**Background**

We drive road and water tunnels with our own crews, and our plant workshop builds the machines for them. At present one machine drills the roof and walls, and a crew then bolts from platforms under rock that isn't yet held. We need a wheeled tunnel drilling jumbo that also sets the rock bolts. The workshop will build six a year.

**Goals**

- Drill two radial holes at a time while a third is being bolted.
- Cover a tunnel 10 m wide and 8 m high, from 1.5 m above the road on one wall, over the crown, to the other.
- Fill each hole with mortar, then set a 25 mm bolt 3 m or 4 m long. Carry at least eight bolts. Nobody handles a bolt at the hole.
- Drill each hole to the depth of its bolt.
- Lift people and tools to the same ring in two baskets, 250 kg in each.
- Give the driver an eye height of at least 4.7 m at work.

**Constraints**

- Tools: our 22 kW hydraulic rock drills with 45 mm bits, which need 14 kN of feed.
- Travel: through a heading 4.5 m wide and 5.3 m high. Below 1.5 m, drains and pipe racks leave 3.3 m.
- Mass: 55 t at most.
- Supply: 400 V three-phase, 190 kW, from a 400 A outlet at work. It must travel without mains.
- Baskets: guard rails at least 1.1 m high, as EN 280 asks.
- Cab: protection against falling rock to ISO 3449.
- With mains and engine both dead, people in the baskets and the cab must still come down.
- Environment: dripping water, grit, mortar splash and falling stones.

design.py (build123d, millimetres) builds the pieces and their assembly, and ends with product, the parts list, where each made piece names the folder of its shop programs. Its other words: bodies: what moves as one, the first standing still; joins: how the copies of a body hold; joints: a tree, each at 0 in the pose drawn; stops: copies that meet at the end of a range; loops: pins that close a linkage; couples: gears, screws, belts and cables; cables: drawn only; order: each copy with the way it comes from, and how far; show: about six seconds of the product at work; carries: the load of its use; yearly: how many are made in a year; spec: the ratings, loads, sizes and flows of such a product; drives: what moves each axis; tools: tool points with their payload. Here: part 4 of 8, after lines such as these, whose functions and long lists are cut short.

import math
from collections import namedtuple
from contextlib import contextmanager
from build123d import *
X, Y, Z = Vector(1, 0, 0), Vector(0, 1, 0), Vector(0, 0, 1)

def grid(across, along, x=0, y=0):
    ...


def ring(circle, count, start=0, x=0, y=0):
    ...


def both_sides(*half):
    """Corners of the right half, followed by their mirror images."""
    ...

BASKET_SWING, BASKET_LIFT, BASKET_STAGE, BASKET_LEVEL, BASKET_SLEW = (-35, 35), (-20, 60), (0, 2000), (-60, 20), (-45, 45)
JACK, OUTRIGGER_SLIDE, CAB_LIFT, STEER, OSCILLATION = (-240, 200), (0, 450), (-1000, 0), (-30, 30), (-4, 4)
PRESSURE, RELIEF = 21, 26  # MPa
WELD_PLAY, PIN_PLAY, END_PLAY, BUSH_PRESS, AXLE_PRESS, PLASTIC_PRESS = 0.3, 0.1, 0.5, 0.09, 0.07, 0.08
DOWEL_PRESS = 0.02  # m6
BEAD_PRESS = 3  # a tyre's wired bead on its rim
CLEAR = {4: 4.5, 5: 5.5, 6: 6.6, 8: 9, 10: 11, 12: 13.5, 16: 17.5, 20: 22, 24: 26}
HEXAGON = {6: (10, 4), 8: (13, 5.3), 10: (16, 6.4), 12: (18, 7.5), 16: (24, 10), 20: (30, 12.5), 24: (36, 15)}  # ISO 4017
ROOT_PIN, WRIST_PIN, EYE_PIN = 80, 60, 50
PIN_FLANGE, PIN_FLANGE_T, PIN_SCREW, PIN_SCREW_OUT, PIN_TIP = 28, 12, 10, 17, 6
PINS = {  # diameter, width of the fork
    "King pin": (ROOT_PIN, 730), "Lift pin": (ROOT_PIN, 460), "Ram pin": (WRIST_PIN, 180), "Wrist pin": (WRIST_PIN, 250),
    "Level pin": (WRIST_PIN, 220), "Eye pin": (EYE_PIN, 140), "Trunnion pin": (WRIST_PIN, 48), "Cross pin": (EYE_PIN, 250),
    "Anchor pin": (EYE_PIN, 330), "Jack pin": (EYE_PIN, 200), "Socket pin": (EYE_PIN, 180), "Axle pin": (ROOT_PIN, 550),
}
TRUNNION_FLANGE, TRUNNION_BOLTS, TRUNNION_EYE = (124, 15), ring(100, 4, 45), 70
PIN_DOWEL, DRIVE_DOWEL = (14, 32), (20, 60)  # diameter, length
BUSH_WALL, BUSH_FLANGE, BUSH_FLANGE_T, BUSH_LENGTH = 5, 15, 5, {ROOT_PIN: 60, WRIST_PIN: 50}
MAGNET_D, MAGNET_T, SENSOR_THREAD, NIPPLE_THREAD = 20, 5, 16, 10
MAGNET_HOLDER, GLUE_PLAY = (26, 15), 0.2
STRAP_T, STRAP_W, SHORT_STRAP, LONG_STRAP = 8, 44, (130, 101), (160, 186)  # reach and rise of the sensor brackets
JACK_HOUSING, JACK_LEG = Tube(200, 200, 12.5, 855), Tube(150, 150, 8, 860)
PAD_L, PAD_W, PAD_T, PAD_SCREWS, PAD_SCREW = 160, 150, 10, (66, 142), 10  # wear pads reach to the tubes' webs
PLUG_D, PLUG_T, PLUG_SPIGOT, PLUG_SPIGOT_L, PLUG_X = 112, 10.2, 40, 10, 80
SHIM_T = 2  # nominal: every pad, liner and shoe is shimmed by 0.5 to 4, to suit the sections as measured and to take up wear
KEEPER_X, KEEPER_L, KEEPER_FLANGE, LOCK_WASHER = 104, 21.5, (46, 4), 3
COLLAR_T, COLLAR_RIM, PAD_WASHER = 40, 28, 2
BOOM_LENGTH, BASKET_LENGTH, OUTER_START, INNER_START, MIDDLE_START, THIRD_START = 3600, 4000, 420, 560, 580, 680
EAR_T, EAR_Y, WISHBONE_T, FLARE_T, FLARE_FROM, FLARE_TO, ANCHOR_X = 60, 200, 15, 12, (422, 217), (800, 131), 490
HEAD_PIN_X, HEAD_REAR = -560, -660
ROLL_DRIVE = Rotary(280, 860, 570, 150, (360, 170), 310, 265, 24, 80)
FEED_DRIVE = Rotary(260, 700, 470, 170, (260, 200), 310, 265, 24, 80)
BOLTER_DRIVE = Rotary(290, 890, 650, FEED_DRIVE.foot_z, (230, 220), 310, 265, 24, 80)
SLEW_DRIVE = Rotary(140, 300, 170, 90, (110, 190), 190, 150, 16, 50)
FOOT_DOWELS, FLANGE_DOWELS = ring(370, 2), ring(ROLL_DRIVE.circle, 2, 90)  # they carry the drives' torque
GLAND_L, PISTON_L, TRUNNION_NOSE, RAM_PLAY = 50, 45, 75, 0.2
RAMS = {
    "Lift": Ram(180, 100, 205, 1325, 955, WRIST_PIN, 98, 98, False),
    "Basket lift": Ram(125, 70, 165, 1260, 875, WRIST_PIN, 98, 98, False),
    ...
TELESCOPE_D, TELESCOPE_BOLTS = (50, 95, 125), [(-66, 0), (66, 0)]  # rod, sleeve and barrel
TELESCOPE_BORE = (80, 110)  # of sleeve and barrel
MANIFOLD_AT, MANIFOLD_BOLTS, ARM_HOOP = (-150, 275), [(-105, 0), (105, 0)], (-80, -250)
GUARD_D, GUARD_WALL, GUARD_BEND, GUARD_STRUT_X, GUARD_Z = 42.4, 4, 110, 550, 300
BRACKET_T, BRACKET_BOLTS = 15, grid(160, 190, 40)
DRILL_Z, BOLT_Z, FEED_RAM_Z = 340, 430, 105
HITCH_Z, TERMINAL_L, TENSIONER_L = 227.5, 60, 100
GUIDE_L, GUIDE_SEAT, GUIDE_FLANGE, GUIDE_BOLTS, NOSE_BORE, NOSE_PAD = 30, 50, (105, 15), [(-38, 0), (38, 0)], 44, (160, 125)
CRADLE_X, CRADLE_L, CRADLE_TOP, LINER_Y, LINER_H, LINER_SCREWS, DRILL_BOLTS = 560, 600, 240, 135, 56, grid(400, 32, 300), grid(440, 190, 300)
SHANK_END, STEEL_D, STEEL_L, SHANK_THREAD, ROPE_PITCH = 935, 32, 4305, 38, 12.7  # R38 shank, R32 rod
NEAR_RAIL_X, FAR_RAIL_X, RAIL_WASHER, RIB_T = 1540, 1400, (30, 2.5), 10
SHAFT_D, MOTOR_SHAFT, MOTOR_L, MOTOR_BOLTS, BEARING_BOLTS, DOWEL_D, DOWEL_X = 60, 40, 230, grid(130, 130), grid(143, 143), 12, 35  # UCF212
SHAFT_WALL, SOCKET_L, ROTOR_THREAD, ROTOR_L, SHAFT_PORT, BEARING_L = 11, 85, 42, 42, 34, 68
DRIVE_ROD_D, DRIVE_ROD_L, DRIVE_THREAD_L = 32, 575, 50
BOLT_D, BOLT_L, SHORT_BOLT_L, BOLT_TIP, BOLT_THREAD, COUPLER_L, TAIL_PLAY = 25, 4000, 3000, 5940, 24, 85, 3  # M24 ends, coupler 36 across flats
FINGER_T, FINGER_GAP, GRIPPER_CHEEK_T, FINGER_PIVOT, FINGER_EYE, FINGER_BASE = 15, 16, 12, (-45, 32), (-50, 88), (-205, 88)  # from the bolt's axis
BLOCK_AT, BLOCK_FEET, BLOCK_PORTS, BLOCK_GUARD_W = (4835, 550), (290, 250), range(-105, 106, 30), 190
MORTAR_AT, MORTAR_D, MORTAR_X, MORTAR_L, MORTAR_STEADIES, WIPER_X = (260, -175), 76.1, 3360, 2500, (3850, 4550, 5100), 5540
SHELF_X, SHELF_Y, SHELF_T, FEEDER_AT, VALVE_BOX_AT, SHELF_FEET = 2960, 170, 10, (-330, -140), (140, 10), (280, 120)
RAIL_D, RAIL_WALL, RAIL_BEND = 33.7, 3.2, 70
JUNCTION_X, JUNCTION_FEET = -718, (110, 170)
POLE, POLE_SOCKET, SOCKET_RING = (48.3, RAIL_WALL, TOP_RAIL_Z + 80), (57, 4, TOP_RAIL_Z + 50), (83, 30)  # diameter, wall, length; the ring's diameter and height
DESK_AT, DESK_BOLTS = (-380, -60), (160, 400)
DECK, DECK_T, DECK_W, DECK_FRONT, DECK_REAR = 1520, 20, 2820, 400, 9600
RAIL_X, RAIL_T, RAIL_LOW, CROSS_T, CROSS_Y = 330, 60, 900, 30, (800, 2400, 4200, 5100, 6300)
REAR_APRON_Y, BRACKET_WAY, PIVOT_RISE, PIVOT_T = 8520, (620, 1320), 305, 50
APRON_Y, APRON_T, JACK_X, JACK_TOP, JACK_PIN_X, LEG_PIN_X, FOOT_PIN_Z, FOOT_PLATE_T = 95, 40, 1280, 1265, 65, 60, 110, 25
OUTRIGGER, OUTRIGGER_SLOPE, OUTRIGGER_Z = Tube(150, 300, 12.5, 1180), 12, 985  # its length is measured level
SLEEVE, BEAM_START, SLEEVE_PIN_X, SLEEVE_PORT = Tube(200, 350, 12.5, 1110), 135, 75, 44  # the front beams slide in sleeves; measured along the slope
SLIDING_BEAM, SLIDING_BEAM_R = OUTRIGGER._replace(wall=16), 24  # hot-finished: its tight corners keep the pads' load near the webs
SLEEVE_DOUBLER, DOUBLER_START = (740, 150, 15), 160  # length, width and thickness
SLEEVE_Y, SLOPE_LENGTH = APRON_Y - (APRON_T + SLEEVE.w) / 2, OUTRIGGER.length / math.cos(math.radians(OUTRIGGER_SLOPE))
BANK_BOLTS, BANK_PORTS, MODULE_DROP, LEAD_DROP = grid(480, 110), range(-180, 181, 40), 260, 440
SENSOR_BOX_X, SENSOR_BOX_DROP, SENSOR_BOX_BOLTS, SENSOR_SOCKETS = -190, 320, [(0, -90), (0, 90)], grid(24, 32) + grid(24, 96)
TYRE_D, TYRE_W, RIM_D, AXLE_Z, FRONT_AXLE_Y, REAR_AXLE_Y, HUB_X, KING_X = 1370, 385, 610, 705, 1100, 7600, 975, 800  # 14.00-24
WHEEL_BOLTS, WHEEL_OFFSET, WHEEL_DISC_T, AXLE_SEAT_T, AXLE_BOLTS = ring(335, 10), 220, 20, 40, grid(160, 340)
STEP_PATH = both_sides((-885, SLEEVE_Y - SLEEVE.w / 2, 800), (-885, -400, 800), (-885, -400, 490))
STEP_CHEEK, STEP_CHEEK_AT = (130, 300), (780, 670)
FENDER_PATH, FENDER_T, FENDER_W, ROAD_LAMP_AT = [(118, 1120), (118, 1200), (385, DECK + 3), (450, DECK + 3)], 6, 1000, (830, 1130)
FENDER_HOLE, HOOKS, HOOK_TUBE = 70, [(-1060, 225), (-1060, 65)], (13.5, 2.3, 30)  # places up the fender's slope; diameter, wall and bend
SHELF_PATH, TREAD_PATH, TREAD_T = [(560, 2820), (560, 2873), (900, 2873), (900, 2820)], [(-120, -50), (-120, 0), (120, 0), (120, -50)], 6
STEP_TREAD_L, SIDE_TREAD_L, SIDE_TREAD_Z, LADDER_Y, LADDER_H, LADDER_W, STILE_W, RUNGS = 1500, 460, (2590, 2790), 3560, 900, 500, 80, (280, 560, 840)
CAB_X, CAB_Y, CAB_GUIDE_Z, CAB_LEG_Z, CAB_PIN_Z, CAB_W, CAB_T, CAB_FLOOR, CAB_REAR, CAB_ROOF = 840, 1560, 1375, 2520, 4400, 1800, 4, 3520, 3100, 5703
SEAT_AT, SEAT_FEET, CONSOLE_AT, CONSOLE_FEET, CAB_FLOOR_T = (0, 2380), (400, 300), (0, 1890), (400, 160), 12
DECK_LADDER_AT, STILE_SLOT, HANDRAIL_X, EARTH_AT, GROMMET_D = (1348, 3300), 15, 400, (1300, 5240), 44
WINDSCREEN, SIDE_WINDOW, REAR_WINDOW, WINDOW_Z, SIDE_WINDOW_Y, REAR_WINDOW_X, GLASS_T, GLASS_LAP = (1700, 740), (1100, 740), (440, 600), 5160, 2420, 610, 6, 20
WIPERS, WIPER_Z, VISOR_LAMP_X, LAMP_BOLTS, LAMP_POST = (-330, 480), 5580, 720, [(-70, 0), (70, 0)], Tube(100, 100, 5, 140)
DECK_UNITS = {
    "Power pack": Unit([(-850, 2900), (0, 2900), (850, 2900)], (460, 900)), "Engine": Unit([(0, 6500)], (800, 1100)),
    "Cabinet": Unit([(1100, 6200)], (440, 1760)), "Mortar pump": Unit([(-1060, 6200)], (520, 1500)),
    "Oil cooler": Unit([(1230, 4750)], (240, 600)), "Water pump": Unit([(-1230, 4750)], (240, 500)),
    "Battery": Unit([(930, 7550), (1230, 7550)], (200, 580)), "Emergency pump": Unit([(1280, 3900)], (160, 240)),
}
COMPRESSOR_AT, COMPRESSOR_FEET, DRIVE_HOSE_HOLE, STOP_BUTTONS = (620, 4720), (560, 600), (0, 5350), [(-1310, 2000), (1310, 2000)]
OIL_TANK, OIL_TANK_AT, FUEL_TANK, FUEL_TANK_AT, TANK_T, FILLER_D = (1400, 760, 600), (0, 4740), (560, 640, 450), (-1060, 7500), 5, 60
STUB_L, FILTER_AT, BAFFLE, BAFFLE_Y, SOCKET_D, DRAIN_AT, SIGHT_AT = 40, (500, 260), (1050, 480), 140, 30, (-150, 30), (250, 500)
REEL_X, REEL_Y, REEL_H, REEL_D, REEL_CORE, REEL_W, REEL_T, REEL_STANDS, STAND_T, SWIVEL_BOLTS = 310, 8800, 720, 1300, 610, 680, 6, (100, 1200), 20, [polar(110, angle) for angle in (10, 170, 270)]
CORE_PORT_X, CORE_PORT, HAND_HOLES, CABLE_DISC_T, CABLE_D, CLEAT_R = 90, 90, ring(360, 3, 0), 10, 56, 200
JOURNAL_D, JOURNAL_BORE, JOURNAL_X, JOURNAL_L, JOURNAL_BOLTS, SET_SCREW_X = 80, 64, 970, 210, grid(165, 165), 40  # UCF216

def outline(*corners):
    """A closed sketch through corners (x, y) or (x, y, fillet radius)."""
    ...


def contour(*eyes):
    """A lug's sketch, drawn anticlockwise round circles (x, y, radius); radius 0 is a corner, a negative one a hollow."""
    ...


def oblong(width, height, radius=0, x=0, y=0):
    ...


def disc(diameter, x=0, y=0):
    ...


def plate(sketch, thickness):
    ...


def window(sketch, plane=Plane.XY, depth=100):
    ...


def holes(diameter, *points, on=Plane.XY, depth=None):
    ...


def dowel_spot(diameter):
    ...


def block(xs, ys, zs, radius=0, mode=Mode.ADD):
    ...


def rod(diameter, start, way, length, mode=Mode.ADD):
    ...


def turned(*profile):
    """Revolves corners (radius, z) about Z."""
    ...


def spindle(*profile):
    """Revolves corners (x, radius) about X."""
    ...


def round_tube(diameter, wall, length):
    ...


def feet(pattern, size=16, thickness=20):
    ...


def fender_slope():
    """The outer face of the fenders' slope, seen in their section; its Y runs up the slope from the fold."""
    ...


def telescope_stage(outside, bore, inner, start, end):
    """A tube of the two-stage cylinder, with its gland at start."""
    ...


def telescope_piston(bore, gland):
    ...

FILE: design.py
def make_telescope_rod():
    with BuildPart() as piece:
        rod(TELESCOPE_D[0], (ANCHOR_X, 0, 0), X, MIDDLE_START + GLAND_L + BASKET_STAGE[1] - ANCHOR_X)
        telescope_piston(TELESCOPE_BORE[0], MIDDLE_START)
        rod(80, (ANCHOR_X, 0, -100), Z, 200)
        holes(EYE_PIN + 0.1, (ANCHOR_X, 0))
    return piece.part


def make_telescope_sleeve():
    with BuildPart() as piece:
        block((MIDDLE_START, MIDDLE_START + 30), (-84, 84), (-50, 50))
        telescope_piston(TELESCOPE_BORE[1], THIRD_START)
        telescope_stage(TELESCOPE_D[1], TELESCOPE_BORE[0], TELESCOPE_D[0], MIDDLE_START, THIRD_START + GLAND_L + BASKET_STAGE[1])
        holes(16, *TELESCOPE_BOLTS, on=Plane.YZ.offset(MIDDLE_START + 30), depth=30)
    return piece.part


def make_telescope_barrel():
    with BuildPart() as piece:
        eye = BASKET_LENGTH + HEAD_PIN_X
        telescope_stage(TELESCOPE_D[2], TELESCOPE_BORE[1], TELESCOPE_D[1], THIRD_START, eye - 80)
        rod(70, (eye, 0, 0), -X, 81)
        rod(90, (eye, -66, 0), Y, 132)
        rod(EYE_PIN + 0.1, (eye, -66, 0), Y, 132, Mode.SUBTRACT)
    return piece.part


# ================================================================ Bought rotary drives: along X from the shaft's flange, foot toward +Z
def rotary_housing(drive, nose):
    radius, (along, across) = drive.d / 2, drive.foot_bolts
    spindle((42, 0), (42, radius - 4), (46, radius), (100, radius), (100, radius - 5), (108, radius - 5), (108, radius), *nose, (drive.length, 0))
    pad = drive.bolt + 6
    block((drive.foot_x - along / 2 - pad, drive.foot_x + along / 2 + pad), (-across / 2 - pad, across / 2 + pad), (drive.foot_z / 3, drive.foot_z), 6)
    holes(drive.bolt, *grid(along, across, drive.foot_x), on=Plane.XY.offset(drive.foot_z), depth=2.25 * drive.bolt)
    for y, z in ring(1.4 * nose[-1][1], 6, 30):  # the end cover's screws
        rod(drive.bolt * 2 / 3, (drive.length - 1, y, z), X, 7)
    rod(radius + RAM_PLAY, (42, 0, 0), X, drive.length - 110, Mode.SUBTRACT)
    rod(radius + 30 + RAM_PLAY, (120 - RAM_PLAY, 0, 0), X, 40 + 2 * RAM_PLAY, Mode.SUBTRACT)


def rotary_shaft(drive):
    flange, core, pilot = drive.flange / 2, drive.d / 4, drive.pilot / 2 - 0.1
    spindle((-8, 0), (-8, pilot - 1), (-7, pilot), (0, pilot), (0, flange), (40, flange), (40, core), (120, core), (120, core + 15), (160, core + 15),
            (160, core), (drive.length - 70, core), (drive.length - 70, 0))
    holes(drive.bolt, *ring(drive.circle, 6), on=Plane.YZ)
    if drive is not SLEW_DRIVE:
        holes(DRIVE_DOWEL[0], *FLANGE_DOWELS, on=Plane.YZ)


def capped(drive):
    end, radius = drive.length, drive.d / 2
    return [(end - 44, radius), (end - 44, radius - 3), (end - 40, radius - 3), (end - 40, radius), (end - 8, radius), (end, radius - 8)]


def make_roll_housing():
    with BuildPart() as piece:
        end, radius = ROLL_DRIVE.length, ROLL_DRIVE.d / 2
        rotary_housing(ROLL_DRIVE, [(end - 130, radius, 120), (end, radius - 60, 30)])
        block((170, 310), (-70, 70), (radius - 40, radius + 30), 8)
        holes(DRIVE_DOWEL[0], *[(ROLL_DRIVE.foot_x + x, y) for x, y in FOOT_DOWELS], on=Plane.XY.offset(ROLL_DRIVE.foot_z), depth=35)
    return piece.part


def make_roll_shaft():
    with BuildPart() as piece:
        rotary_shaft(ROLL_DRIVE)
    return piece.part


def make_feed_swing_housing():
    with BuildPart() as piece:
        rotary_housing(FEED_DRIVE, capped(FEED_DRIVE))
        top, rib = FEED_DRIVE.foot_z, FEED_DRIVE.d / 2 - 10
        for side in (-1, 1):
            extrude(Plane.YZ.offset(FEED_DRIVE.foot_x) * outline((side * rib, -40), (side * 270, top - 25), (side * 270, top - 2), (side * rib, top - 2)), 60, both=True)
    return piece.part


def make_feed_swing_shaft():
    with BuildPart() as piece:
        rotary_shaft(FEED_DRIVE)
    return piece.part


def make_bolter_swing_housing():
    with BuildPart() as piece:
        rotary_housing(BOLTER_DRIVE, capped(BOLTER_DRIVE))
    return piece.part


def make_bolter_swing_shaft():
    with BuildPart() as piece:
        rotary_shaft(BOLTER_DRIVE)
    return piece.part


def make_slew_housing():
    with BuildPart() as piece:
        rotary_housing(SLEW_DRIVE, capped(SLEW_DRIVE))
    return piece.part


def make_slew_shaft():
    with BuildPart() as piece:
        rotary_shaft(SLEW_DRIVE)
    return piece.part


def make_clamp_housing():
    with BuildPart() as piece:
        rotary_housing(SLEW_DRIVE, capped(SLEW_DRIVE))
    return piece.part


def make_orbit_motor():
    with BuildPart() as piece:
        extrude(Plane.YZ * oblong(160, 160, 14), 15)
        spindle((15, 0), (15, 68), (130, 68), (130, 74), (170, 74), (170, 55), (MOTOR_L - 12, 55), (MOTOR_L - 12, 0))
        holes(CLEAR[12], *MOTOR_BOLTS, on=Plane.YZ)
        rod(MOTOR_SHAFT + RAM_PLAY, (60, 0, 0), X, MOTOR_L, Mode.SUBTRACT)
    return piece.part


def make_orbit_shaft():
    with BuildPart() as piece:
        rod(MOTOR_SHAFT - PIN_PLAY, (61, 0, 0), X, MOTOR_L + 9)
        rod(SHAFT_D, (MOTOR_L - 11, 0, 0), X, 11)
        holes(DOWEL_D, (MOTOR_L + DOWEL_X, 0))
    return piece.part


def make_flange_bearing():
    with BuildPart() as piece:
        extrude(Plane.YZ * oblong(175, 175, 16), 18)
        spindle((18, 0), (18, 68), (46, 62), (46, 38), (68, 38), (68, 0))
        holes(19, *BEARING_BOLTS, on=Plane.YZ)
        holes(SHAFT_D + 0.06, (0, 0), on=Plane.YZ)
    return piece.part


def make_journal_bearing():
    with BuildPart() as piece:
        extrude(Plane.YZ * oblong(208, 208, 20), 22)
        spindle((22, 0), (22, 86), (58, 80), (58, 50), (83, 50), (83, 0))
        holes(23, *JOURNAL_BOLTS, on=Plane.YZ)
        holes(JOURNAL_D + 0.06, (0, 0), on=Plane.YZ)
    return piece.part


# ================================================================ Bought drilling and bolting tools: from the rear of the cradle's top
def tool_base():
    extrude(oblong(500, 240, 15, CRADLE_L / 2), 20)
    holes(CLEAR[16], *DRILL_BOLTS)


def make_rock_drill():
    with BuildPart() as piece:
        height = DRILL_Z - CRADLE_TOP
        tool_base()
        block((20, 560), (-72, 72), (19, height + 75), 12)
        block((380, 490), (-105, 105), (19, height + 120), 20)
        rod(150, (550, 0, height), X, 130)
        rod(110, (680, 0, height), X, 120)
        rod(100, (170, 0, height + 85), X, 215)
        rod(110, (-30, 0, height), X, 60)
        for side in (-1, 1):
            rod(140, (250, side * 60, height), side * Y, 65)
            rod(26, (0, side * 66, height + 62), X, 590)
        rod(45 + RAM_PLAY, (560, 0, height), X, 250, Mode.SUBTRACT)
    return piece.part


def make_shank():
    with BuildPart() as piece:
        spindle((561, 0), (561, 22.5), (SHANK_END - 85, 22.5), (SHANK_END - 85, SHANK_THREAD / 2), (SHANK_END, SHANK_THREAD / 2), (SHANK_END, 0))
    return piece.part


def make_coupling():
    with BuildPart() as piece:
        spindle((-80, SHANK_THREAD / 2), (-80, 25), (-75, 28), (75, 28), (80, 25), (80, STEEL_D / 2), (0, STEEL_D / 2), (0, SHANK_THREAD / 2))
    return piece.part


def make_drill_rod():
    with BuildPart() as piece:
        round_tube(STEEL_D, 11.5, STEEL_L)
    return piece.part


def make_drill_bit():
    with BuildPart() as piece:
        spindle((-60, STEEL_D / 2), (-60, 20), (10, 20), (28, 22.5), (38, 15), (38, 0), (0, 0), (0, STEEL_D / 2))
    return piece.part


def make_nose_pad():
    """It meets the rock before the withdrawn bit does."""
    with BuildPart() as piece:
        radius, length = NOSE_PAD[0] / 2, NOSE_PAD[1]
        spindle((-18, 0), (-18, 8), (0, 8), (0, radius), (length - 20, radius - 8), (length, radius - 30), (length, 0))
    return piece.part


def rock_bolt(length):
    """A hexagon coupler at its tail takes the driver's rod, or the tip of a second bolt."""
    with BuildSketch(Plane.YZ) as hexagon:
        RegularPolygon(HEXAGON[BOLT_THREAD][0] / 2, 6, major_radius=False)
    extrude(hexagon.sketch, COUPLER_L)
    tip, shoulder = BOLT_THREAD / 2, length - DRIVE_THREAD_L
    spindle((COUPLER_L, 0), (COUPLER_L, BOLT_D / 2), (shoulder, BOLT_D / 2), (shoulder, tip), (length - 8, tip), (length, tip - 5), (length, 0))
    rod(BOLT_THREAD, (0, 0, 0), X, DRIVE_THREAD_L + 10, Mode.SUBTRACT)


def make_rock_bolt():
    with BuildPart() as piece:
        rock_bolt(BOLT_L)
    return piece.part


def make_short_bolt():
    with BuildPart() as piece:
        rock_bolt(SHORT_BOLT_L)
    return piece.part


def make_rope_terminal():
    with BuildPart() as piece:
        spindle((-18, 0), (-18, 6), (0, 6), (0, 9), (10, 9), (10, 6.5), (TERMINAL_L, 6.5), (TERMINAL_L, 0))
    return piece.part


def make_rope_tensioner():
    with BuildPart() as piece:
        spindle((-55, 0), (-55, 6), (TENSIONER_L - 50, 6), (TENSIONER_L - 50, 6.5), (TENSIONER_L, 6.5), (TENSIONER_L, 0))
    return piece.part


def make_mortar_nozzle():
    with BuildPart() as piece:
        spindle((-90, MORTAR_D / 2), (-90, 66), (-74, 66), (-74, 56), (-44, 56), (-44, 72), (-16, 72), (-16, 76), (6, 76), (6, 72), (80, 72, 14), (80, 22), (0, 22), (0, MORTAR_D / 2))
        for y, z in ring(108, 6):
            rod(14, (-98, y, z), X, 9)
    return piece.part


def make_hose_wiper():
    with BuildPart() as piece:
        spindle((-130, MORTAR_D / 2), (-130, 72), (-106, 72), (-106, 54), (86, 54), (86, 72), (110, 72), (110, MORTAR_D / 2))
        block((-70, 70), (-40, 40), (-45, -115), 6)
        for y, z in ring(126, 4, 45):
            rod(14, (-140, y, z), X, 260)
        rod(56, (0, 48, 0), Y, 60)
    return piece.part


def make_hose_feeder():
    with BuildPart() as piece:
        feet(SHELF_FEET, 10, 12)
        block((-115, 115), (-100, 100), (11, 160), 10)
        for y in (-48, 48):
            rod(84, (-20, y, 159), Z, 14)
            rod(68, (-20, y, 170), Z, 90)
        for x, y in grid(190, 160):
            rod(16, (x, y, 159), Z, 8)
        line = MORTAR_AT[0] - SHELF_Y - SHELF_T / 2
        rod(70, (-150, 0, line), X, 300)
        rod(44, (-150, 0, line), X, 300, Mode.SUBTRACT)
    return piece.part


def make_bolter_valve_box():
    with BuildPart() as piece:
        feet(SHELF_FEET, 10, 12)
        block((-120, 120), (-85, 85), (11, 196), 8)
        block((-126, 126), (-91, 91), (190, 210), 3)
        with Locations((0, 0, 215)), GridLocations(60, 80, 3, 2):
            Cylinder(14, 14)
        for x, y in grid(224, 154):
            rod(13, (x, y, 209), Z, 6)
        for x in range(-90, 91, 36):
            rod(28, (x, -84, 150), -Y, 55)
    return piece.part


def make_transfer_valve_block():
    with BuildPart() as piece:
        feet(BLOCK_FEET, 10, 12)
        block((-125, 125), (-80, 80), (11, 90), 4)
        for x in BLOCK_PORTS:
            block((x - 13, x + 13), (-62, 62), (89, 140), 3)
            rod(26, (x, -135, 55), Y, 270)
    return piece.part


def make_feed_manifold():
    with BuildPart() as piece:
        extrude(oblong(240, 130, 8), 12)
        holes(CLEAR[10], *MANIFOLD_BOLTS)
        block((-80, 80), (-65, 65), (11, 150), 5)
    return piece.part


def make_sensor_box():
    with BuildPart() as piece:
        extrude(oblong(50, 210, 8), 12)
        holes(CLEAR[10], *SENSOR_BOX_BOLTS)
        block((-25, 25), (-72, 72), (11, 34), 4)
        for x, y in SENSOR_SOCKETS:
            rod(15, (x, y, 33), Z, 9)
    return piece.part


def make_junction_box():
    with BuildPart() as piece:
        feet(JUNCTION_FEET, 10, 12)
        block((-75, 75), (-68, 68), (11, 370), 8)
    return piece.part


# ================================================================ Bought carrier units
def axle_beam(reach):
    block((-reach, reach), (-140, 140), (-110, 110), 25)
    revolve(outline((0, -185), (110, -185), (185, -90, 40), (185, 90, 40), (105, 185), (0, 185)), Axis.Y)
    rod(220, (0, 0, 0), Y, 620)


def axle_stop_z():
    """The height of the pads that meet the rails at the ends of the rear axle's swing."""
    angle = math.radians(OSCILLATION[1])
    return PIVOT_RISE - (AXLE_Z + PIVOT_RISE - RAIL_LOW + RAIL_X * math.sin(angle)) / math.cos(angle)


def hub(face):
    """A wheel hub with its planetary end; ISO 4107: ten bolts on a circle of 335."""
    way = X if face > 0 else -X
    rod(400, (face, 0, 0), -way, 60)
    rod(280, (face, 0, 0), way, 230)
    for y, z in WHEEL_BOLTS:
        rod(24, (face, y, z), -way, 60, Mode.SUBTRACT)


def make_front_axle():
    with BuildPart() as piece:
        axle_beam(HUB_X - 61)
        top = RAIL_LOW - AXLE_SEAT_T - AXLE_Z
        for side in (-1, 1):
            block((side * RAIL_X - 120, side * RAIL_X + 120), (-210, 210), (top - 50, top))
            holes(CLEAR[24], *[(side * RAIL_X + x, y) for x, y in AXLE_BOLTS])
        holes(120 + RAM_PLAY, (0, 0), on=Plane.YZ)
    return piece.part


def make_front_hubs():
    with BuildPart() as piece:
        rod(120, (-HUB_X, 0, 0), X, 2 * HUB_X)
        hub(HUB_X)
        hub(-HUB_X)
    return piece.part


def make_rear_axle():
    with BuildPart() as piece:
        axle_beam(KING_X - 150)
        half = PINS["Axle pin"][1] / 2 - PIVOT_T - END_PLAY
        block((-85, 85), (-140, 140), (100, PIVOT_RISE))
        rod(180, (0, -half, PIVOT_RISE), Y, 2 * half)
        holes(ROOT_PIN + 0.1, (0, PIVOT_RISE), on=Plane.XZ)
        for side in (-1, 1):
            block((side * (RAIL_X - 60), side * RAIL_X), (-90, 90), (100, axle_stop_z()))
            block((side * (KING_X - 160), side * KING_X), (-70, 70), (-80, 80))
            rod(140, (side * KING_X, 0, -80), Z, 160)
            holes(70 + RAM_PLAY, (side * KING_X, 0))
    return piece.part


def make_steering_knuckle():
    with BuildPart() as piece:
        reach = HUB_X - KING_X - 61
        block((-60, reach), (-90, 90), (-140, 140), 10)
        block((-70, 85), (-100, 100), (-80.2, 80.2), mode=Mode.SUBTRACT)
        Cylinder(35, 200)
        rod(120, (reach - 1, 0, 0), X, 200)
    return piece.part


def make_rear_hub():
    with BuildPart() as piece:
        hub(HUB_X - KING_X)
        rod(120 + RAM_PLAY, (0, 0, 0), X, HUB_X - KING_X + 139, Mode.SUBTRACT)
    return piece.part


def make_rim():
    with BuildPart() as piece:
        radius, near, far = RIM_D / 2, WHEEL_OFFSET - 150, WHEEL_OFFSET + 150
        spindle((0, 140.5), (0, 230), (near, radius - 20), (near, radius), (far, radius), (far, radius - 12), (near + 25, radius - 12), (WHEEL_DISC_T, 220), (WHEEL_DISC_T, 140.5))
        holes(CLEAR[24], *WHEEL_BOLTS, on=Plane.YZ)
    return piece.part

def make_tyre():
    with BuildPart() as piece:
        half, radius = TYRE_W / 2, TYRE_D / 2
        spindle(*both_sides((150, (RIM_D - BEAD_PRESS) / 2), (half, 440, 150), (half, radius, 60)))
        for side in (-1, 1):
            with Locations(Plane.YZ.offset(side * 120)), PolarLocations(radius, 20, 4.5 * side):
                Box(60, 55, 190, mode=Mode.SUBTRACT)
    return piece.part


def make_power_pack():
    with BuildPart() as piece:
        feet(DECK_UNITS["Power pack"].feet)
        block((-170, 170), (-380, 380), (19, 150))
        rod(480, (0, -400, 330), Y, 850)
        rod(550, (0, -430, 330), Y, 30)
        rod(330, (0, -630, 330), Y, 200)
        block((-130, 130), (-950, -630), (200, 460), 25)
        block((-120, 120), (-150, 150), (540, 680), 12)
        with Locations(Plane((0, 0, 330), x_dir=X, z_dir=Y)), PolarLocations(245, 20):
            Box(40, 8, 640)
    return piece.part


def make_engine():
    with BuildPart() as piece:
        feet(DECK_UNITS["Engine"].feet)
        block((-250, 250), (-500, 500), (19, 720), 40)
        block((-150, 150), (-480, 480), (700, 940), 30)
        rod(520, (0, -490, 340), -Y, 180)
        block((-140, 140), (-980, -660), (200, 480), 25)
        block((-300, -130), (-900, -740), (260, 420), 15)
        block((-480, 480), (700, 900), (60, 1100), 15)
        rod(620, (0, 490, 560), Y, 220)
        rod(230, (250, -400, 900), Y, 700)
    return piece.part


def make_cabinet():
    with BuildPart() as piece:
        feet(DECK_UNITS["Cabinet"].feet)
        block((-240, 240), (-840, 840), (19, 1400), 10)
        for y in (-410, 410):
            block((230, 255), (y - 395, y + 395), (80, 1360), 5)
    return piece.part


def make_mortar_pump():
    with BuildPart() as piece:
        feet(DECK_UNITS["Mortar pump"].feet)
        block((-150, 150), (-500, 500), (19, 300), 20)
        loft([Pos(0, 100, 290) * oblong(280, 600, 20), Pos(0, 100, 950) * oblong(620, 1000, 40)])
        loft([Pos(0, 100, 330) * oblong(280, 600, 20), Pos(0, 100, 951) * oblong(604, 984, 32)], mode=Mode.SUBTRACT)
        rod(130, (0, -490, 170), -Y, 380)
        rod(260, (0, 490, 170), Y, 330)
    return piece.part


def make_oil_cooler():
    with BuildPart() as piece:
        feet(DECK_UNITS["Oil cooler"].feet)
        block((-70, 70), (-250, 250), (19, 100))
        rod(190, (0, -420, 170), Y, 840)
    return piece.part


def make_water_pump():
    with BuildPart() as piece:
        feet(DECK_UNITS["Water pump"].feet)
        rod(200, (0, 0, 19), Z, 420)
        rod(270, (0, 0, 430), Z, 400)
        rod(80, (0, -190, 90), Y, 380)
    return piece.part


def make_battery():
    with BuildPart() as piece:
        feet(DECK_UNITS["Battery"].feet)
        block((-120, 120), (-260, 260), (19, 250), 8)
        for y in (-200, 200):
            rod(18, (0, y, 249), Z, 20)
    return piece.part


def make_emergency_pump():
    with BuildPart() as piece:
        feet(DECK_UNITS["Emergency pump"].feet)
        block((-55, 55), (-70, 70), (19, 150), 8)
        rod(125, (0, 0, 149), Z, 200)
    return piece.part


def make_compressor():
    with BuildPart() as piece:
        feet(COMPRESSOR_FEET)
        block((-245, 245), (-330, 330), (19, 340), 20)
    return piece.part


def make_return_filter():
    with BuildPart() as piece:
        turned((0, -400), (FILLER_D / 2 - 1, -400), (FILLER_D / 2 - 1, 0), (75, 0), (75, 10), (60, 10), (60, 110), (0, 110))
    return piece.part


def make_earth_lug():
    with BuildPart() as piece:
        extrude(oblong(40, 24, 5, -8), 3)
        rod(16, (-24, 0, 8), -X, 34)
        holes(CLEAR[10], (0, 0))
    return piece.part


def make_filler_cap():
    with BuildPart() as piece:
        turned((0, -20), (FILLER_D / 2, -20), (FILLER_D / 2, 0), (55, 0), (55, 6), (30, 6), (30, 40), (45, 40), (45, 80), (0, 80))
    return piece.part


def make_drain_plug():
    with BuildPart() as piece:
        turned((0, -TANK_T), (SOCKET_D / 2, -TANK_T), (SOCKET_D / 2, 0), (21, 0), (21, 20), (0, 20))
        with Locations((0, 0, 20)):
            hex_bolt(16, 1)
    return piece.part


def make_sight_glass():
    with BuildPart() as piece:
        turned((0, -TANK_T), (SOCKET_D / 2, -TANK_T), (SOCKET_D / 2, 0), (30, 0), (30, 20), (22, 20), (22, 16), (0, 16))
    return piece.part


def make_hose_coupling():
    with BuildPart() as piece:
        spindle((-20, RAIL_D / 2), (-20, 22), (10, 22), (10, 30), (70, 30), (70, 25), (20, 25), (20, 13), (0, 13), (0, RAIL_D / 2))
    return piece.part


def make_cable_cleat():
    with BuildPart() as piece:
        block((0, CORE_PORT_X + 42), (-45, 45), (-25, 25), 4)
        holes(CABLE_D, (CORE_PORT_X, 0))
    return piece.part


def swivel(diameter, length, rotor):
    extrude(Plane.YZ * contour(*[(*at, 16) for at in SWIVEL_BOLTS]), 12, dir=X)
    rod(diameter, (0, 0, 0), X, length + 11)
    holes(CLEAR[10], *SWIVEL_BOLTS, on=Plane.YZ)
    rod(rotor + RAM_PLAY, (0, 0, 0), X, 100, Mode.SUBTRACT)


def make_slip_ring_rotor():
    with BuildPart() as piece:
        rod(JOURNAL_D + 30, (1, 0, 0), X, 98)
        rod(JOURNAL_D, (1, 0, 0), X, 80, Mode.SUBTRACT)
        rod(8, (SET_SCREW_X, 0, 0), Z, JOURNAL_D, Mode.SUBTRACT)
    return piece.part


def make_water_swivel_rotor():
    with BuildPart() as piece:
        rod(SHAFT_D, (-STAND_T, 0, 0), X, STAND_T + 99)
        rod(ROTOR_THREAD, (-STAND_T, 0, 0), -X, ROTOR_L)
    return piece.part


def make_slip_ring():
    with BuildPart() as piece:
        swivel(180, 180, JOURNAL_D + 30)
        rod(12, (SET_SCREW_X, 0, 0), Z, 100, Mode.SUBTRACT)
    return piece.part


def make_water_swivel():
    with BuildPart() as piece:
        swivel(90, 140, SHAFT_D)
    return piece.part


# ================================================================ Bought valves, controls and cab fittings
def make_valve_bank():
    with BuildPart() as piece:
        extrude(oblong(520, 150, 10), 15)
        holes(CLEAR[12], *BANK_BOLTS)
        block((-215, 215), (-65, 65), (14, 100), 4)
        for x in BANK_PORTS:
            block((x - 17, x + 17), (-20, 60), (99, 160), 3)
            rod(26, (x, -64, 60), -Y, 46)
    return piece.part


def make_angle_sensor():
    with BuildPart() as piece:
        turned((0, -26), (SENSOR_THREAD / 2, -26), (SENSOR_THREAD / 2, 0), (20, 0), (20, 18), (16, 22), (0, 22))
    return piece.part


def make_magnet():
    with BuildPart() as piece:
        extrude(disc(MAGNET_D), MAGNET_T)
    return piece.part


def make_grease_nipple():
    with BuildPart() as piece:
        turned((0, -8), (NIPPLE_THREAD / 2, -8), (NIPPLE_THREAD / 2, 0), (6, 0), (6, 4), (2.5, 6), (3.2, 11), (0, 12))
    return piece.part


def make_gland():
    with BuildPart() as piece:
        turned((6, -10), (10, -10), (10, 0), (13, 0), (13, 18), (9, 24), (6, 24))
    return piece.part


def make_grommet():
    with BuildPart() as piece:
        neck, lip, half = GROMMET_D / 2, GROMMET_D / 2 + 4, CAB_T / 2
        turned((12, -half - 3), (lip, -half - 3), (lip, -half), (neck, -half), (neck, half), (lip, half), (lip, half + 3), (12, half + 3))
    return piece.part


def make_work_lamp():
    with BuildPart() as piece:
        extrude(oblong(170, 40, 8), 6)
        holes(CLEAR[10], *LAMP_BOLTS)
        block((-25, 25), (-20, 20), (5, 90))
        block((-100, 100), (-85, -16), (22, 150), 14)
        block((-78, 78), (-85, -80), (44, 128), mode=Mode.SUBTRACT)
    return piece.part


def make_road_lamp():
    with BuildPart() as piece:
        block((-135, 135), (-55, 55), (0, 60), 10)
        rod(16, (0, 0, 0), -Z, 30)
        for x, _ in LAMP_BOLTS:
            block((x - 40, x + 40), (-30, 30), (55, 60), mode=Mode.SUBTRACT)
    return piece.part


def make_marker_lamp():
    with BuildPart() as piece:
        block((-32, 32), (-80, 20), (0, 125), 10)
        rod(44, (0, -79, 85), -Y, 7)
        rod(10, (0, 0, 0), -Z, 18)
    return piece.part


def make_road_lens():
    with BuildPart() as piece:
        block((-40, 40), (-30, 30), (55, 62), 1)
    return piece.part


def make_lamp_lens():
    with BuildPart() as piece:
        block((-78, 78), (-90, -80), (44, 128), 2)
    return piece.part


def pane(size):
    plate(oblong(size[0] + 2 * GLASS_LAP, size[1] + 2 * GLASS_LAP, 60), GLASS_T)


def make_windscreen():
    with BuildPart() as piece:
        pane(WINDSCREEN)
    return piece.part


def make_side_pane():
    with BuildPart() as piece:
        pane(SIDE_WINDOW)
    return piece.part


def make_rear_pane():
    with BuildPart() as piece:
        pane(REAR_WINDOW)
    return piece.part


def make_wiper():
    with BuildPart() as piece:
        rod(16, (0, 0, -25), Z, 25)
        rod(34, (0, 0, 0), Z, 34)
        extrude(Pos(0, 0, 22) * contour((0, 0, 14), (230, -520, 7)), 10)
        block((224, 236), (-740, -300), (GLASS_T + 0.5, 23))
    return piece.part


def make_seat():
    with BuildPart() as piece:
        feet(SEAT_FEET, 10, 12)
        block((-120, 120), (-120, 120), (11, 400), 10)
        block((-240, 240), (-260, 220), (390, 510), 35)
        block((-230, 230), (150, 270), (480, 1130), 35)
        for side in (-1, 1):
            block((side * 190, side * 255), (-300, 200), (620, 700), 15)
            rod(34, (side * 222, -230, 690), Z, 140)
    return piece.part


def make_console():
    with BuildPart() as piece:
        feet(CONSOLE_FEET, 10, 12)
        block((-160, 160), (-60, 60), (11, 570), 8)
        block((-255, 255), (-130, 60), (560, 660), 20)
        block((-200, 200), (-110, -60), (650, 870), 8)
        rod(44, (200, 0, 659), Z, 40)
    return piece.part


def make_basket_desk():
    with BuildPart() as piece:
        feet(DESK_BOLTS, 10, 12)
        block((-45, 45), (-150, 150), (11, 690), 5)
        block((-110, 110), (-290, 290), (680, 980), 12)
        rod(44, (0, -190, 979), Z, 40)
        for y in (-80, 0, 80, 160):
            rod(14, (0, y, 979), Z, 70)
    return piece.part


def make_stop_button():
    with BuildPart() as piece:
        extrude(oblong(170, 80, 8), 12)
        holes(CLEAR[10], *LAMP_BOLTS)
        block((-40, 40), (-40, 40), (11, 70), 5)
        turned((0, 69), (12, 69), (12, 85), (22, 85), (20, 98), (0, 102))
    return piece.part


# ================================================================ Standard parts; bolts are class 10.9, and all go in with threadlocker
def hex_bolt(size, length):
    flats, head = HEXAGON[size]
    with BuildSketch() as hexagon:
        RegularPolygon(flats / 2, 6, major_radius=False)
    extrude(hexagon.sketch, head)
    rod(size, (0, 0, 0), -Z, length)


def hex_nut(size, height):
    with BuildSketch() as hexagon:
        RegularPolygon(HEXAGON[size][0] / 2, 6, major_radius=False)
    extrude(hexagon.sketch, height)
    holes(size, (0, 0))


def cap_screw(size, length, head):
    turned((0, -length), (size / 2, -length), (size / 2, 0), (head / 2, 0), (head / 2, size), (0, size))


def make_bolt_m8x40():
    with BuildPart() as piece:
        hex_bolt(8, 40)
    return piece.part


def make_bolt_m8x90():
    with BuildPart() as piece:
        hex_bolt(8, 90)
    return piece.part


def make_bolt_m10x20():
    with BuildPart() as piece:
        hex_bolt(10, 20)
    return piece.part


def make_bolt_m10x25():
    with BuildPart() as piece:
        hex_bolt(10, 25)
    return piece.part


def make_bolt_m10x35():
    with BuildPart() as piece:
        hex_bolt(10, 35)
    return piece.part


def make_bolt_m10x80():
    with BuildPart() as piece:
        hex_bolt(10, 80)
    return piece.part


def make_bolt_m12x30():
    with BuildPart() as piece:
        hex_bolt(12, 30)
    return piece.part


def make_bolt_m12x45():
    with BuildPart() as piece:
        hex_bolt(12, 45)
    return piece.part


def make_bolt_m16x45():
    with BuildPart() as piece:
        hex_bolt(16, 45)
    return piece.part


def make_bolt_m16x65():
    with BuildPart() as piece:
        hex_bolt(16, 65)
    return piece.part


def make_bolt_m20x40():
    with BuildPart() as piece:
        hex_bolt(20, 40)
    return piece.part


def make_bolt_m24x65():
    with BuildPart() as piece:
        hex_bolt(24, 65)
    return piece.part


def make_bolt_m24x80():
    with BuildPart() as piece:
        hex_bolt(24, 80)
    return piece.part


def make_screw_m4x8():
    with BuildPart() as piece:
        cap_screw(4, 8, 7)
    return piece.part


def make_set_screw_m8x12():
    with BuildPart() as piece:
        rod(8, (0, 0, 0), -Z, 12)
        with BuildSketch():
            RegularPolygon(2, 6, major_radius=False)
        extrude(amount=-5, mode=Mode.SUBTRACT)
    return piece.part


def make_screw_m5x12():
    with BuildPart() as piece:
        cap_screw(5, 12, 8.5)
    return piece.part


def make_pad_bolt_m10x25():
    with BuildPart() as piece:
        hex_bolt(10, 25)
        rod(19, (0, 0, 0), -Z, LOCK_WASHER)
    return piece.part


def make_nut_m10():
    with BuildPart() as piece:
        hex_nut(10, 8.4)
    return piece.part


def make_nut_m12():
    with BuildPart() as piece:
        hex_nut(12, 10.8)
    return piece.part


def make_nut_m16():
    with BuildPart() as piece:
        hex_nut(16, 14.8)
    return piece.part


def make_drum_washer():
    with BuildPart() as piece:
        extrude(disc(37) - disc(13), 3)
    return piece.part


def make_wide_washer_m10():
    with BuildPart() as piece:
        extrude(disc(RAIL_WASHER[0]), RAIL_WASHER[1])
        holes(10.5, (0, 0))
    return piece.part


def tube_plug(diameter, wall):
    """Its ribs fold as it is knocked in; they are drawn folded"""
    rim, rib = diameter / 2, diameter / 2 - wall + PLASTIC_PRESS / 2
    ribs = [point for z in (-16, -11, -6) for point in ((rib - 2, z), (rib, z), (rib, z + 3), (rib - 2, z + 3))]
    turned((0, -2), (rib - 4, -2), (rib - 4, -16), *ribs[1:], (rib - 2, 0), (rim, 0), (rim, 2), (rim - 2, 4), (0, 4))


def make_rail_plug():
    with BuildPart() as piece:
        tube_plug(RAIL_D, RAIL_WALL)
    return piece.part


def make_pole_plug():
    with BuildPart() as piece:
        tube_plug(*POLE[:2])
    return piece.part


def make_dowel():
    with BuildPart() as piece:
        extrude(disc(DOWEL_D), SHAFT_D)
    return piece.part


def make_pin_dowel():
    with BuildPart() as piece:
        extrude(disc(PIN_DOWEL[0] + BUSH_PRESS), PIN_DOWEL[1])
        chamfer(piece.edges().filter_by(GeomType.CIRCLE), 1)
        holes(8, (0, 0))
    return piece.part


def make_drive_dowel():
    with BuildPart() as piece:
        extrude(disc(DRIVE_DOWEL[0] + DOWEL_PRESS), DRIVE_DOWEL[1])
        chamfer(piece.edges().filter_by(GeomType.CIRCLE), 1)
    return piece.part


def make_finger_dowel():
    with BuildPart() as piece:
        plate(disc(DOWEL_D + DOWEL_PRESS), FINGER_GAP + 2 * GRIPPER_CHEEK_T)
        chamfer(piece.edges().filter_by(GeomType.CIRCLE), 1)
    return piece.part


def make_beam_dowel():
    """It is 50.5 across when free, and is drawn as it sits."""
    with BuildPart() as piece:
        plate(disc(EYE_PIN + BUSH_PRESS), OUTRIGGER.w)
        chamfer(piece.edges().filter_by(GeomType.CIRCLE), 2)
        holes(31, (0, 0))
        window(oblong(6, EYE_PIN, 0, 0, EYE_PIN / 2))
    return piece.part


# ================================================================ Links, joints and the order of assembly
PLACES, BODIES, JOINS, JOINTS, LOOPS, COUPLES, STOPS, DRIVES, TOOLS, CARRIES, CABLES, ORDER = {}, {}, [], [], [], [], [], [], [], [], [], []
BENCHES, LINKS, TUBE_ENDS, USUAL_LIFT = [ORDER], {}, [], 150
HERE, SIDE, FACE, FLIP, ABOUT = Location(), Plane.XZ.location, Plane.YZ.location, Rot(180, 0, 0), Rot(0, 0, 180)


def numbers(vector, digits=4):
    return [round(v, digits) for v in vector]


def facing(origin, z_dir, x_dir=None):
    return Plane(origin, x_dir=x_dir, z_dir=z_dir).location


class Link:
    """A rigid body, seen from one frame on it."""

    def __init__(self, name, frame):
        self.name, self.frame = name, frame
        BODIES.setdefault(name, [])
        LINKS.setdefault(name, self)

    def at(self, place):
        return Link(self.name, self.frame * place)

    def point(self, *point):
        return (self.frame * Pos(*point)).position

    def way(self, way):
        return Axis((0, 0, 0), way).located(self.frame).direction * way.length

    def step(self, what, way):
        """The length of way is the travel; a bare direction takes the usual lift, and a list is a path."""
        if isinstance(way, list):
            return {"put": [what], "path": [numbers(self.way(move)) for move in way]}
        return {"put": [what], "from": numbers(self.way(way.normalized()), 7), "travel": round(way.length) if way.length > 2 else USUAL_LIFT}

    def put(self, piece, place=HERE, way=Z, **joins):
        """Adds a copy, which comes from way in its own frame; with no way it comes with the copy before it."""
        PLACES.setdefault(piece, []).append(self.frame * place)
        copy = f"{piece}-{len(PLACES[piece])}"
        BODIES[self.name].append(copy)
        for kind, others in joins.items():
            JOINS.extend([copy, other, kind] for other in ([others] if isinstance(others, str) else others))
        if way is None:
            BENCHES[-1][-1]["put"].append(copy)
        else:
            BENCHES[-1].append(self.at(place).step(copy, way))
        return copy

    def pair(self, piece, place, offset, way=None, **joins):
        return [self.put(piece, place * Pos(0, 0, side * offset), way or side * Z, **joins) for side in (1, -1)]

    def bolts(self, size, place, points, piece="Bolt", lift=10, then=()):
        way = Z * (lift + int(size.partition("x")[2] or 15))
        way = [way, *then] if then else way
        return [self.put(f"{piece} {size}", place * Pos(*point), None if k else way) for k, point in enumerate(points)]

    def spanner_bolts(self, size, place, points, out=400):
        """Bolts that are brought in from the side."""
        for point in points:
            self.put(f"Bolt {size}", place * Pos(*point), [Z * (2 + int(size.partition("x")[2])), Vector(point).normalized() * out])

    def pin(self, piece, place, lift=20):
        """A flanged pin about the Z of place, which lies in the middle of its fork."""
        diameter, fork = PINS[piece]
        copy = self.put(piece, place * Pos(0, 0, fork / 2), Z * (fork + lift))
        self.bolts("M10x25", place * Pos(0, 0, fork / 2 + PIN_FLANGE_T), [(diameter / 2 + PIN_SCREW_OUT, 0)], lift=lift)
        return copy

    def joint(self, name, kind, at, axis, limits, now):
        JOINTS.append({"name": name, "type": kind, "on": self.name, "moves": name, "at": list(self.point(*at)), "axis": list(self.way(axis))})
        if limits:
            JOINTS[-1]["range"] = [round(end - now, 2) for end in limits]

    def hinge(self, name, at, axis, limits=None, now=0):
        self.joint(name, "hinge", at, axis, limits, now)
        return Link(name, self.frame * Location(at, tuple(axis), now))

    def slide(self, name, at, limits, now=0):
        self.joint(name, "slide", at, X, limits, now)
        return Link(name, self.frame * Pos(now, 0, 0))

    @contextmanager
    def bench(self, name, way):
        """What is put inside is built aside, and then comes as one from way."""
        name = f"{self.name} {name}"
        BENCHES.append([])
        yield
        steps = BENCHES.pop()
        BENCHES[-1] += [{"group": name, "steps": steps}, self.step("@" + name, way)]


def drive(link, by, rated, speed, brake=True):
    """Every drive is hydraulic: relief pressure gives its peak; a cylinder's or actuator's brake is its holding valve."""
    DRIVES.append({"joint": link.name, "by": by, "rated": round(rated), "peak": round(rated * RELIEF / PRESSURE), "speed": speed, "brake": brake})


def push(ram):
    return PRESSURE * math.pi * ram.bore ** 2 / 4


def pull(ram):
    return PRESSURE * math.pi * (ram.bore ** 2 - ram.rod ** 2) / 4


def joint_of(link):
    return next(joint for joint in JOINTS if joint["name"] == link.name)


def stroke_ends(link, pair):
    STOPS.extend({"joint": link.name, "at": end, "between": pair} for end in joint_of(link)["range"])


def lever_ram(name, kind, base, head, moved, way):
    """A cylinder from the pin at base to the pin at head, which turns the hinge of moved."""
    hinge, foot, eye, normal = joint_of(moved), base.frame.position, head.frame.position, base.way(Z)
    axis, (low, high) = Axis(hinge["at"], Vector(hinge["axis"]) * (1 if head.name == moved.name else -1)), hinge["range"]
    spans = [(eye - axis.position).rotate(axis, low + (high - low) * k / 20) + axis.position - foot for k in range(21)]
    angles = [math.degrees(math.atan2((eye - foot).cross(span).dot(normal), (eye - foot).dot(span))) for span in spans]
    size, length = RAMS[kind], (eye - foot).length
    case = Link(base.name, facing(foot, normal, eye - foot)).hinge(f"{name} barrel", (0, 0, 0), Z, (min(angles) - 0.1, max(angles) + 0.1))
    piston = case.slide(f"{name} rod", (0, 0, 0), (0, size.stroke), length - size.closed)
    pair = [case.put(f"{kind} barrel", way=way), piston.put(f"{kind} rod", Pos(size.closed, 0, 0), None)]
    LOOPS.append({"between": [piston.name, head.name], "at": list(eye), "axis": list(normal)})
    return pair


def straight_ram(kind, fixed, moving, way, turn=0):
    """A cylinder along X between two links that slide; both are seen from its closed place."""
    pair = [fixed.put(f"{kind} barrel", way=way * (RAMS[kind].closed + 200)), moving.put(f"{kind} rod", Pos(RAMS[kind].closed, 0, 0) * Rot(turn, 0, 0), None)]
    stroke_ends(moving, pair)
    return pair


def trunnion_pins(seat, face):
    for turn in (HERE, FLIP):
        seat.put("Trunnion pin", turn * Pos(0, 0, face), 250 * Z)
        flange = turn * Pos(0, 0, face + TRUNNION_FLANGE[1])
        seat.bolts("M12x30", flange, TRUNNION_BOLTS, lift=200)
        seat.put("Grease nipple", flange)


def drive_dowels(link, face, points, seat):
    return [link.put("Drive dowel", face * Pos(*point, -DRIVE_DOWEL[1] / 2), press=seat) for point in points]


def bush_path(piece, aside):
    return [Z * (BUSH_LENGTH[ROOT_PIN if piece == "Root bush" else WRIST_PIN] + 2), 300 * aside]


def bushes(link, piece, place, size, seat):
    for turn, back in ((HERE, -Y), (FLIP, Y)):
        link.put(piece, place * turn * Pos(0, 0, size[1] / 2), bush_path(piece, X if piece == "Root bush" else back), press=seat)
    link.put("Grease nipple", place * facing((size[0] / 2, 0, 0), X))


def sensor_bracket(link, face, seat, piece="Sensor bracket", strap=SHORT_STRAP):
    """Reaches round the fork to the far end of the pin; gives the sensor's place."""
    link.put(piece, Pos(0, 0, -face - strap[1]) * Rot(-90, 0, 0), Y, weld=seat)
    return link.at(Pos(0, 0, -face - strap[1] - STRAP_T / 2) * FLIP)


def fit_sensor(seat):
    seat.put("Angle sensor", way=[28 * Z, -150 * X])
    seat.put("Nut M16", Pos(0, 0, -STRAP_T) * FLIP, [18 * Z, -150 * X])


def sensed_pin(link, piece, place, lug):
    diameter, fork = PINS[piece]
    pin, tip = link.pin(piece, place), place * Pos(0, 0, -fork / 2 - PIN_TIP) * FLIP
    holder = link.put("Magnet holder", tip, glue=pin)
    link.put("Magnet", tip * Pos(0, 0, MAGNET_HOLDER[1] - MAGNET_T), glue=holder)
    placing, screwing, *gluing = BENCHES[-1][-4:]
    BENCHES[-1][-4:] = [{"group": pin + " with magnet", "steps": [{"put": [pin]}, *gluing]}, {**placing, "put": [f"@{pin} with magnet"]}, screwing]
    dowel = link.at(place * Pos(*dowel_spot(diameter), fork / 2 + PIN_FLANGE_T - PIN_DOWEL[1]))
    dowel.put("Pin dowel", press=[pin, nearest(lug, dowel)])


def nearest(piece, link):
    """Of a link's copies of a piece, the one nearest to the frame's origin."""
    own = {f"{piece}-{k}": place for k, place in enumerate(PLACES[piece], 1) if f"{piece}-{k}" in BODIES[link.name]}
    return min(own, key=lambda copy: (own[copy].position - link.frame.position).length)


def tube_faces(tube):
    return [Rot(90 * k, 0, 0) * Pos(0, 0, (tube.w if k % 2 else tube.h) / 2) for k in range(4)]


def shimmed_plug(link, face, seat):
    link.put("Plug shim", face * Pos(0, 0, SHIM_T / 2))
    link.put("Round pad", face * Pos(0, 0, SHIM_T), press=seat)


def pad_keeper(link, place, tube, then=(), lift=USUAL_LIFT):
    link.put("Pad keeper", place, [Z * lift, *then], press=tube)
    link.put("Grease nipple", place * Pos(0, 0, KEEPER_FLANGE[1]), [Z * lift, *then])


def tail_pads(link, tube, copy, heavy=False):
    bolt, washer = ("Bolt", 0) if tube is SLIDING_BEAM else ("Pad bolt", LOCK_WASHER)  # its thick wall takes the washer's place
    for k, face in enumerate(tube_faces(tube)):
        if heavy and k % 2 == 0:
            inside = face * Pos(0, 0, -tube.wall) * FLIP
            link.put("Pad shim", face * Pos(0, 0, SHIM_T / 2))
            link.put("Wear pad", face * Pos(0, 0, SHIM_T + PAD_T / 2))
            link.bolts("M10x25", inside * Pos(0, 0, washer), [(PAD_L - x, 0) for x in PAD_SCREWS], bolt, then=[-PAD_L * X])
            pad_keeper(link, inside * Pos(PAD_L - KEEPER_X, 0), copy, [-PAD_L * X], 50)
        else:
            shimmed_plug(link, Pos(PLUG_X, 0, 0) * face, copy)


def mouth_pads(link, tube):
    """They ride in on the inner tube, and are then screwed to the outer one."""
    for face in tube_faces(tube):
        wall = Pos(tube.length - PAD_L, 0, 0) * face * Pos(0, 0, -tube.wall)
        link.put("Wear pad", wall * Pos(0, 0, -SHIM_T - PAD_T / 2))
        link.put("Pad shim", wall * Pos(0, 0, -SHIM_T / 2))


def pad_screws(link, tube, piece, lift=USUAL_LIFT, copy=None):
    for face in tube_faces(tube):
        link.bolts("M10x25", face * Pos(tube.length, 0, LOCK_WASHER), [(-x, 0) for x in PAD_SCREWS], "Pad bolt", lift)
        pad_keeper(link, face * Pos(tube.length - KEEPER_X, 0), copy or nearest(piece, link), lift=lift)


def on_face(x):
    return Pos(x, 0, 0) * FACE


# ---------------------------------------------------------------- Carrier
def rear_end(carrier):
    return carrier.at(Pos(0, REAR_APRON_Y + APRON_Y + APRON_T / 2, 0) * ABOUT)


def outrigger_place(side):
    return Pos(0, 0, OUTRIGGER_Z) * (HERE if side > 0 else ABOUT) * Rot(0, OUTRIGGER_SLOPE, 0)


def jack_frame(end, side):
    return end.at(facing((side * JACK_X, 0, JACK_TOP), -side * X, -Z))


def guide_frame(carrier, side):
    return carrier.at(facing((side * CAB_X, CAB_Y, CAB_GUIDE_Z), -side * X, Z))


def reel_frames(carrier):
    return {name: carrier.at(Pos(0, REEL_Y, DECK) * turn) for name, turn in (("cable reel", HERE), ("water reel", ABOUT))}


def weld_ladder(ladder, floor):
    stiles = ladder.pair("Ladder stile", FACE, (LADDER_W + SHELF_T) / 2, -Y, weld=floor)
    for z in RUNGS:
        rung = ladder.put("Ladder rung", Pos(-LADDER_W / 2 - SHELF_T, 0, -z), X * LADDER_H, weld=stiles)
        TUBE_ENDS.extend((ladder.at(facing((side * (LADDER_W / 2 + SHELF_T), 0, -z), side * X, Y)), "Rail plug", rung) for side in (-1, 1))


def weld_jack_housing(end, side, arm):
    jack = jack_frame(end, side)
    housing = jack.put("Jack housing", way=-Z, weld=arm)
    jack.put("Jack cap", on_face(-BRACKET_T / 2), -Z, weld=housing)
    jack.put("Jack strap", Rot(-90 * side, 0, 0) * Pos(0, 0, (JACK_HOUSING.w + STRAP_T) / 2), weld=housing)
    jack.put("Jack collar", on_face(JACK_HOUSING.length - DECK_T / 2), weld=housing)
    end.put("Jack gusset", Pos(0, -(OUTRIGGER.w + DECK_T) / 2, 0) * (HERE if side > 0 else ABOUT) * SIDE, side * Z, weld=arm)


def weld_front(carrier, rails, deck):
    apron_copy, sleeves = carrier.put("Apron", Pos(0, APRON_Y, 0) * SIDE, weld=rails), []
    for side in (1, -1):
        sleeve = carrier.at(Pos(0, SLEEVE_Y, 0) * outrigger_place(side))
        with sleeve.bench(f"sleeve {side}", -side * Y):
            sleeves.append(sleeve.put("Outrigger sleeve", weld=[apron_copy, *sleeves]))
            sleeve.put("Sleeve doubler", Pos(DOUBLER_START, 0, -(SLEEVE.h + SLEEVE_DOUBLER[2]) / 2), -Z, weld=sleeves[-1])
        sleeve.put("Sleeve collar", on_face(SLEEVE.length - COLLAR_T / 2), weld=sleeves[-1])
        carrier.put("Step cheek", Pos(side * STEP_CHEEK_AT[0], STEP_PATH[0][1] - RIB_T / 2, STEP_CHEEK_AT[1]) * SIDE, weld=sleeves[-1])
    fenders = carrier.pair("Fender", FACE, (DECK_W - FENDER_W) / 2, Y, weld=[apron_copy, deck])
    carrier.put("Front cover", FACE, Y, weld=[apron_copy, *fenders])
    for at in HOOKS:
        carrier.put("Cable hook", FACE * fender_slope().location * Pos(*at), weld=fenders[1])
    step = carrier.put("Step frame", way=-Y, weld=sleeves)
    carrier.put("Step tread", Pos(0, STEP_PATH[2][1], STEP_PATH[2][2] + (GUARD_D + TREAD_T) / 2) * FACE, Y, weld=step)
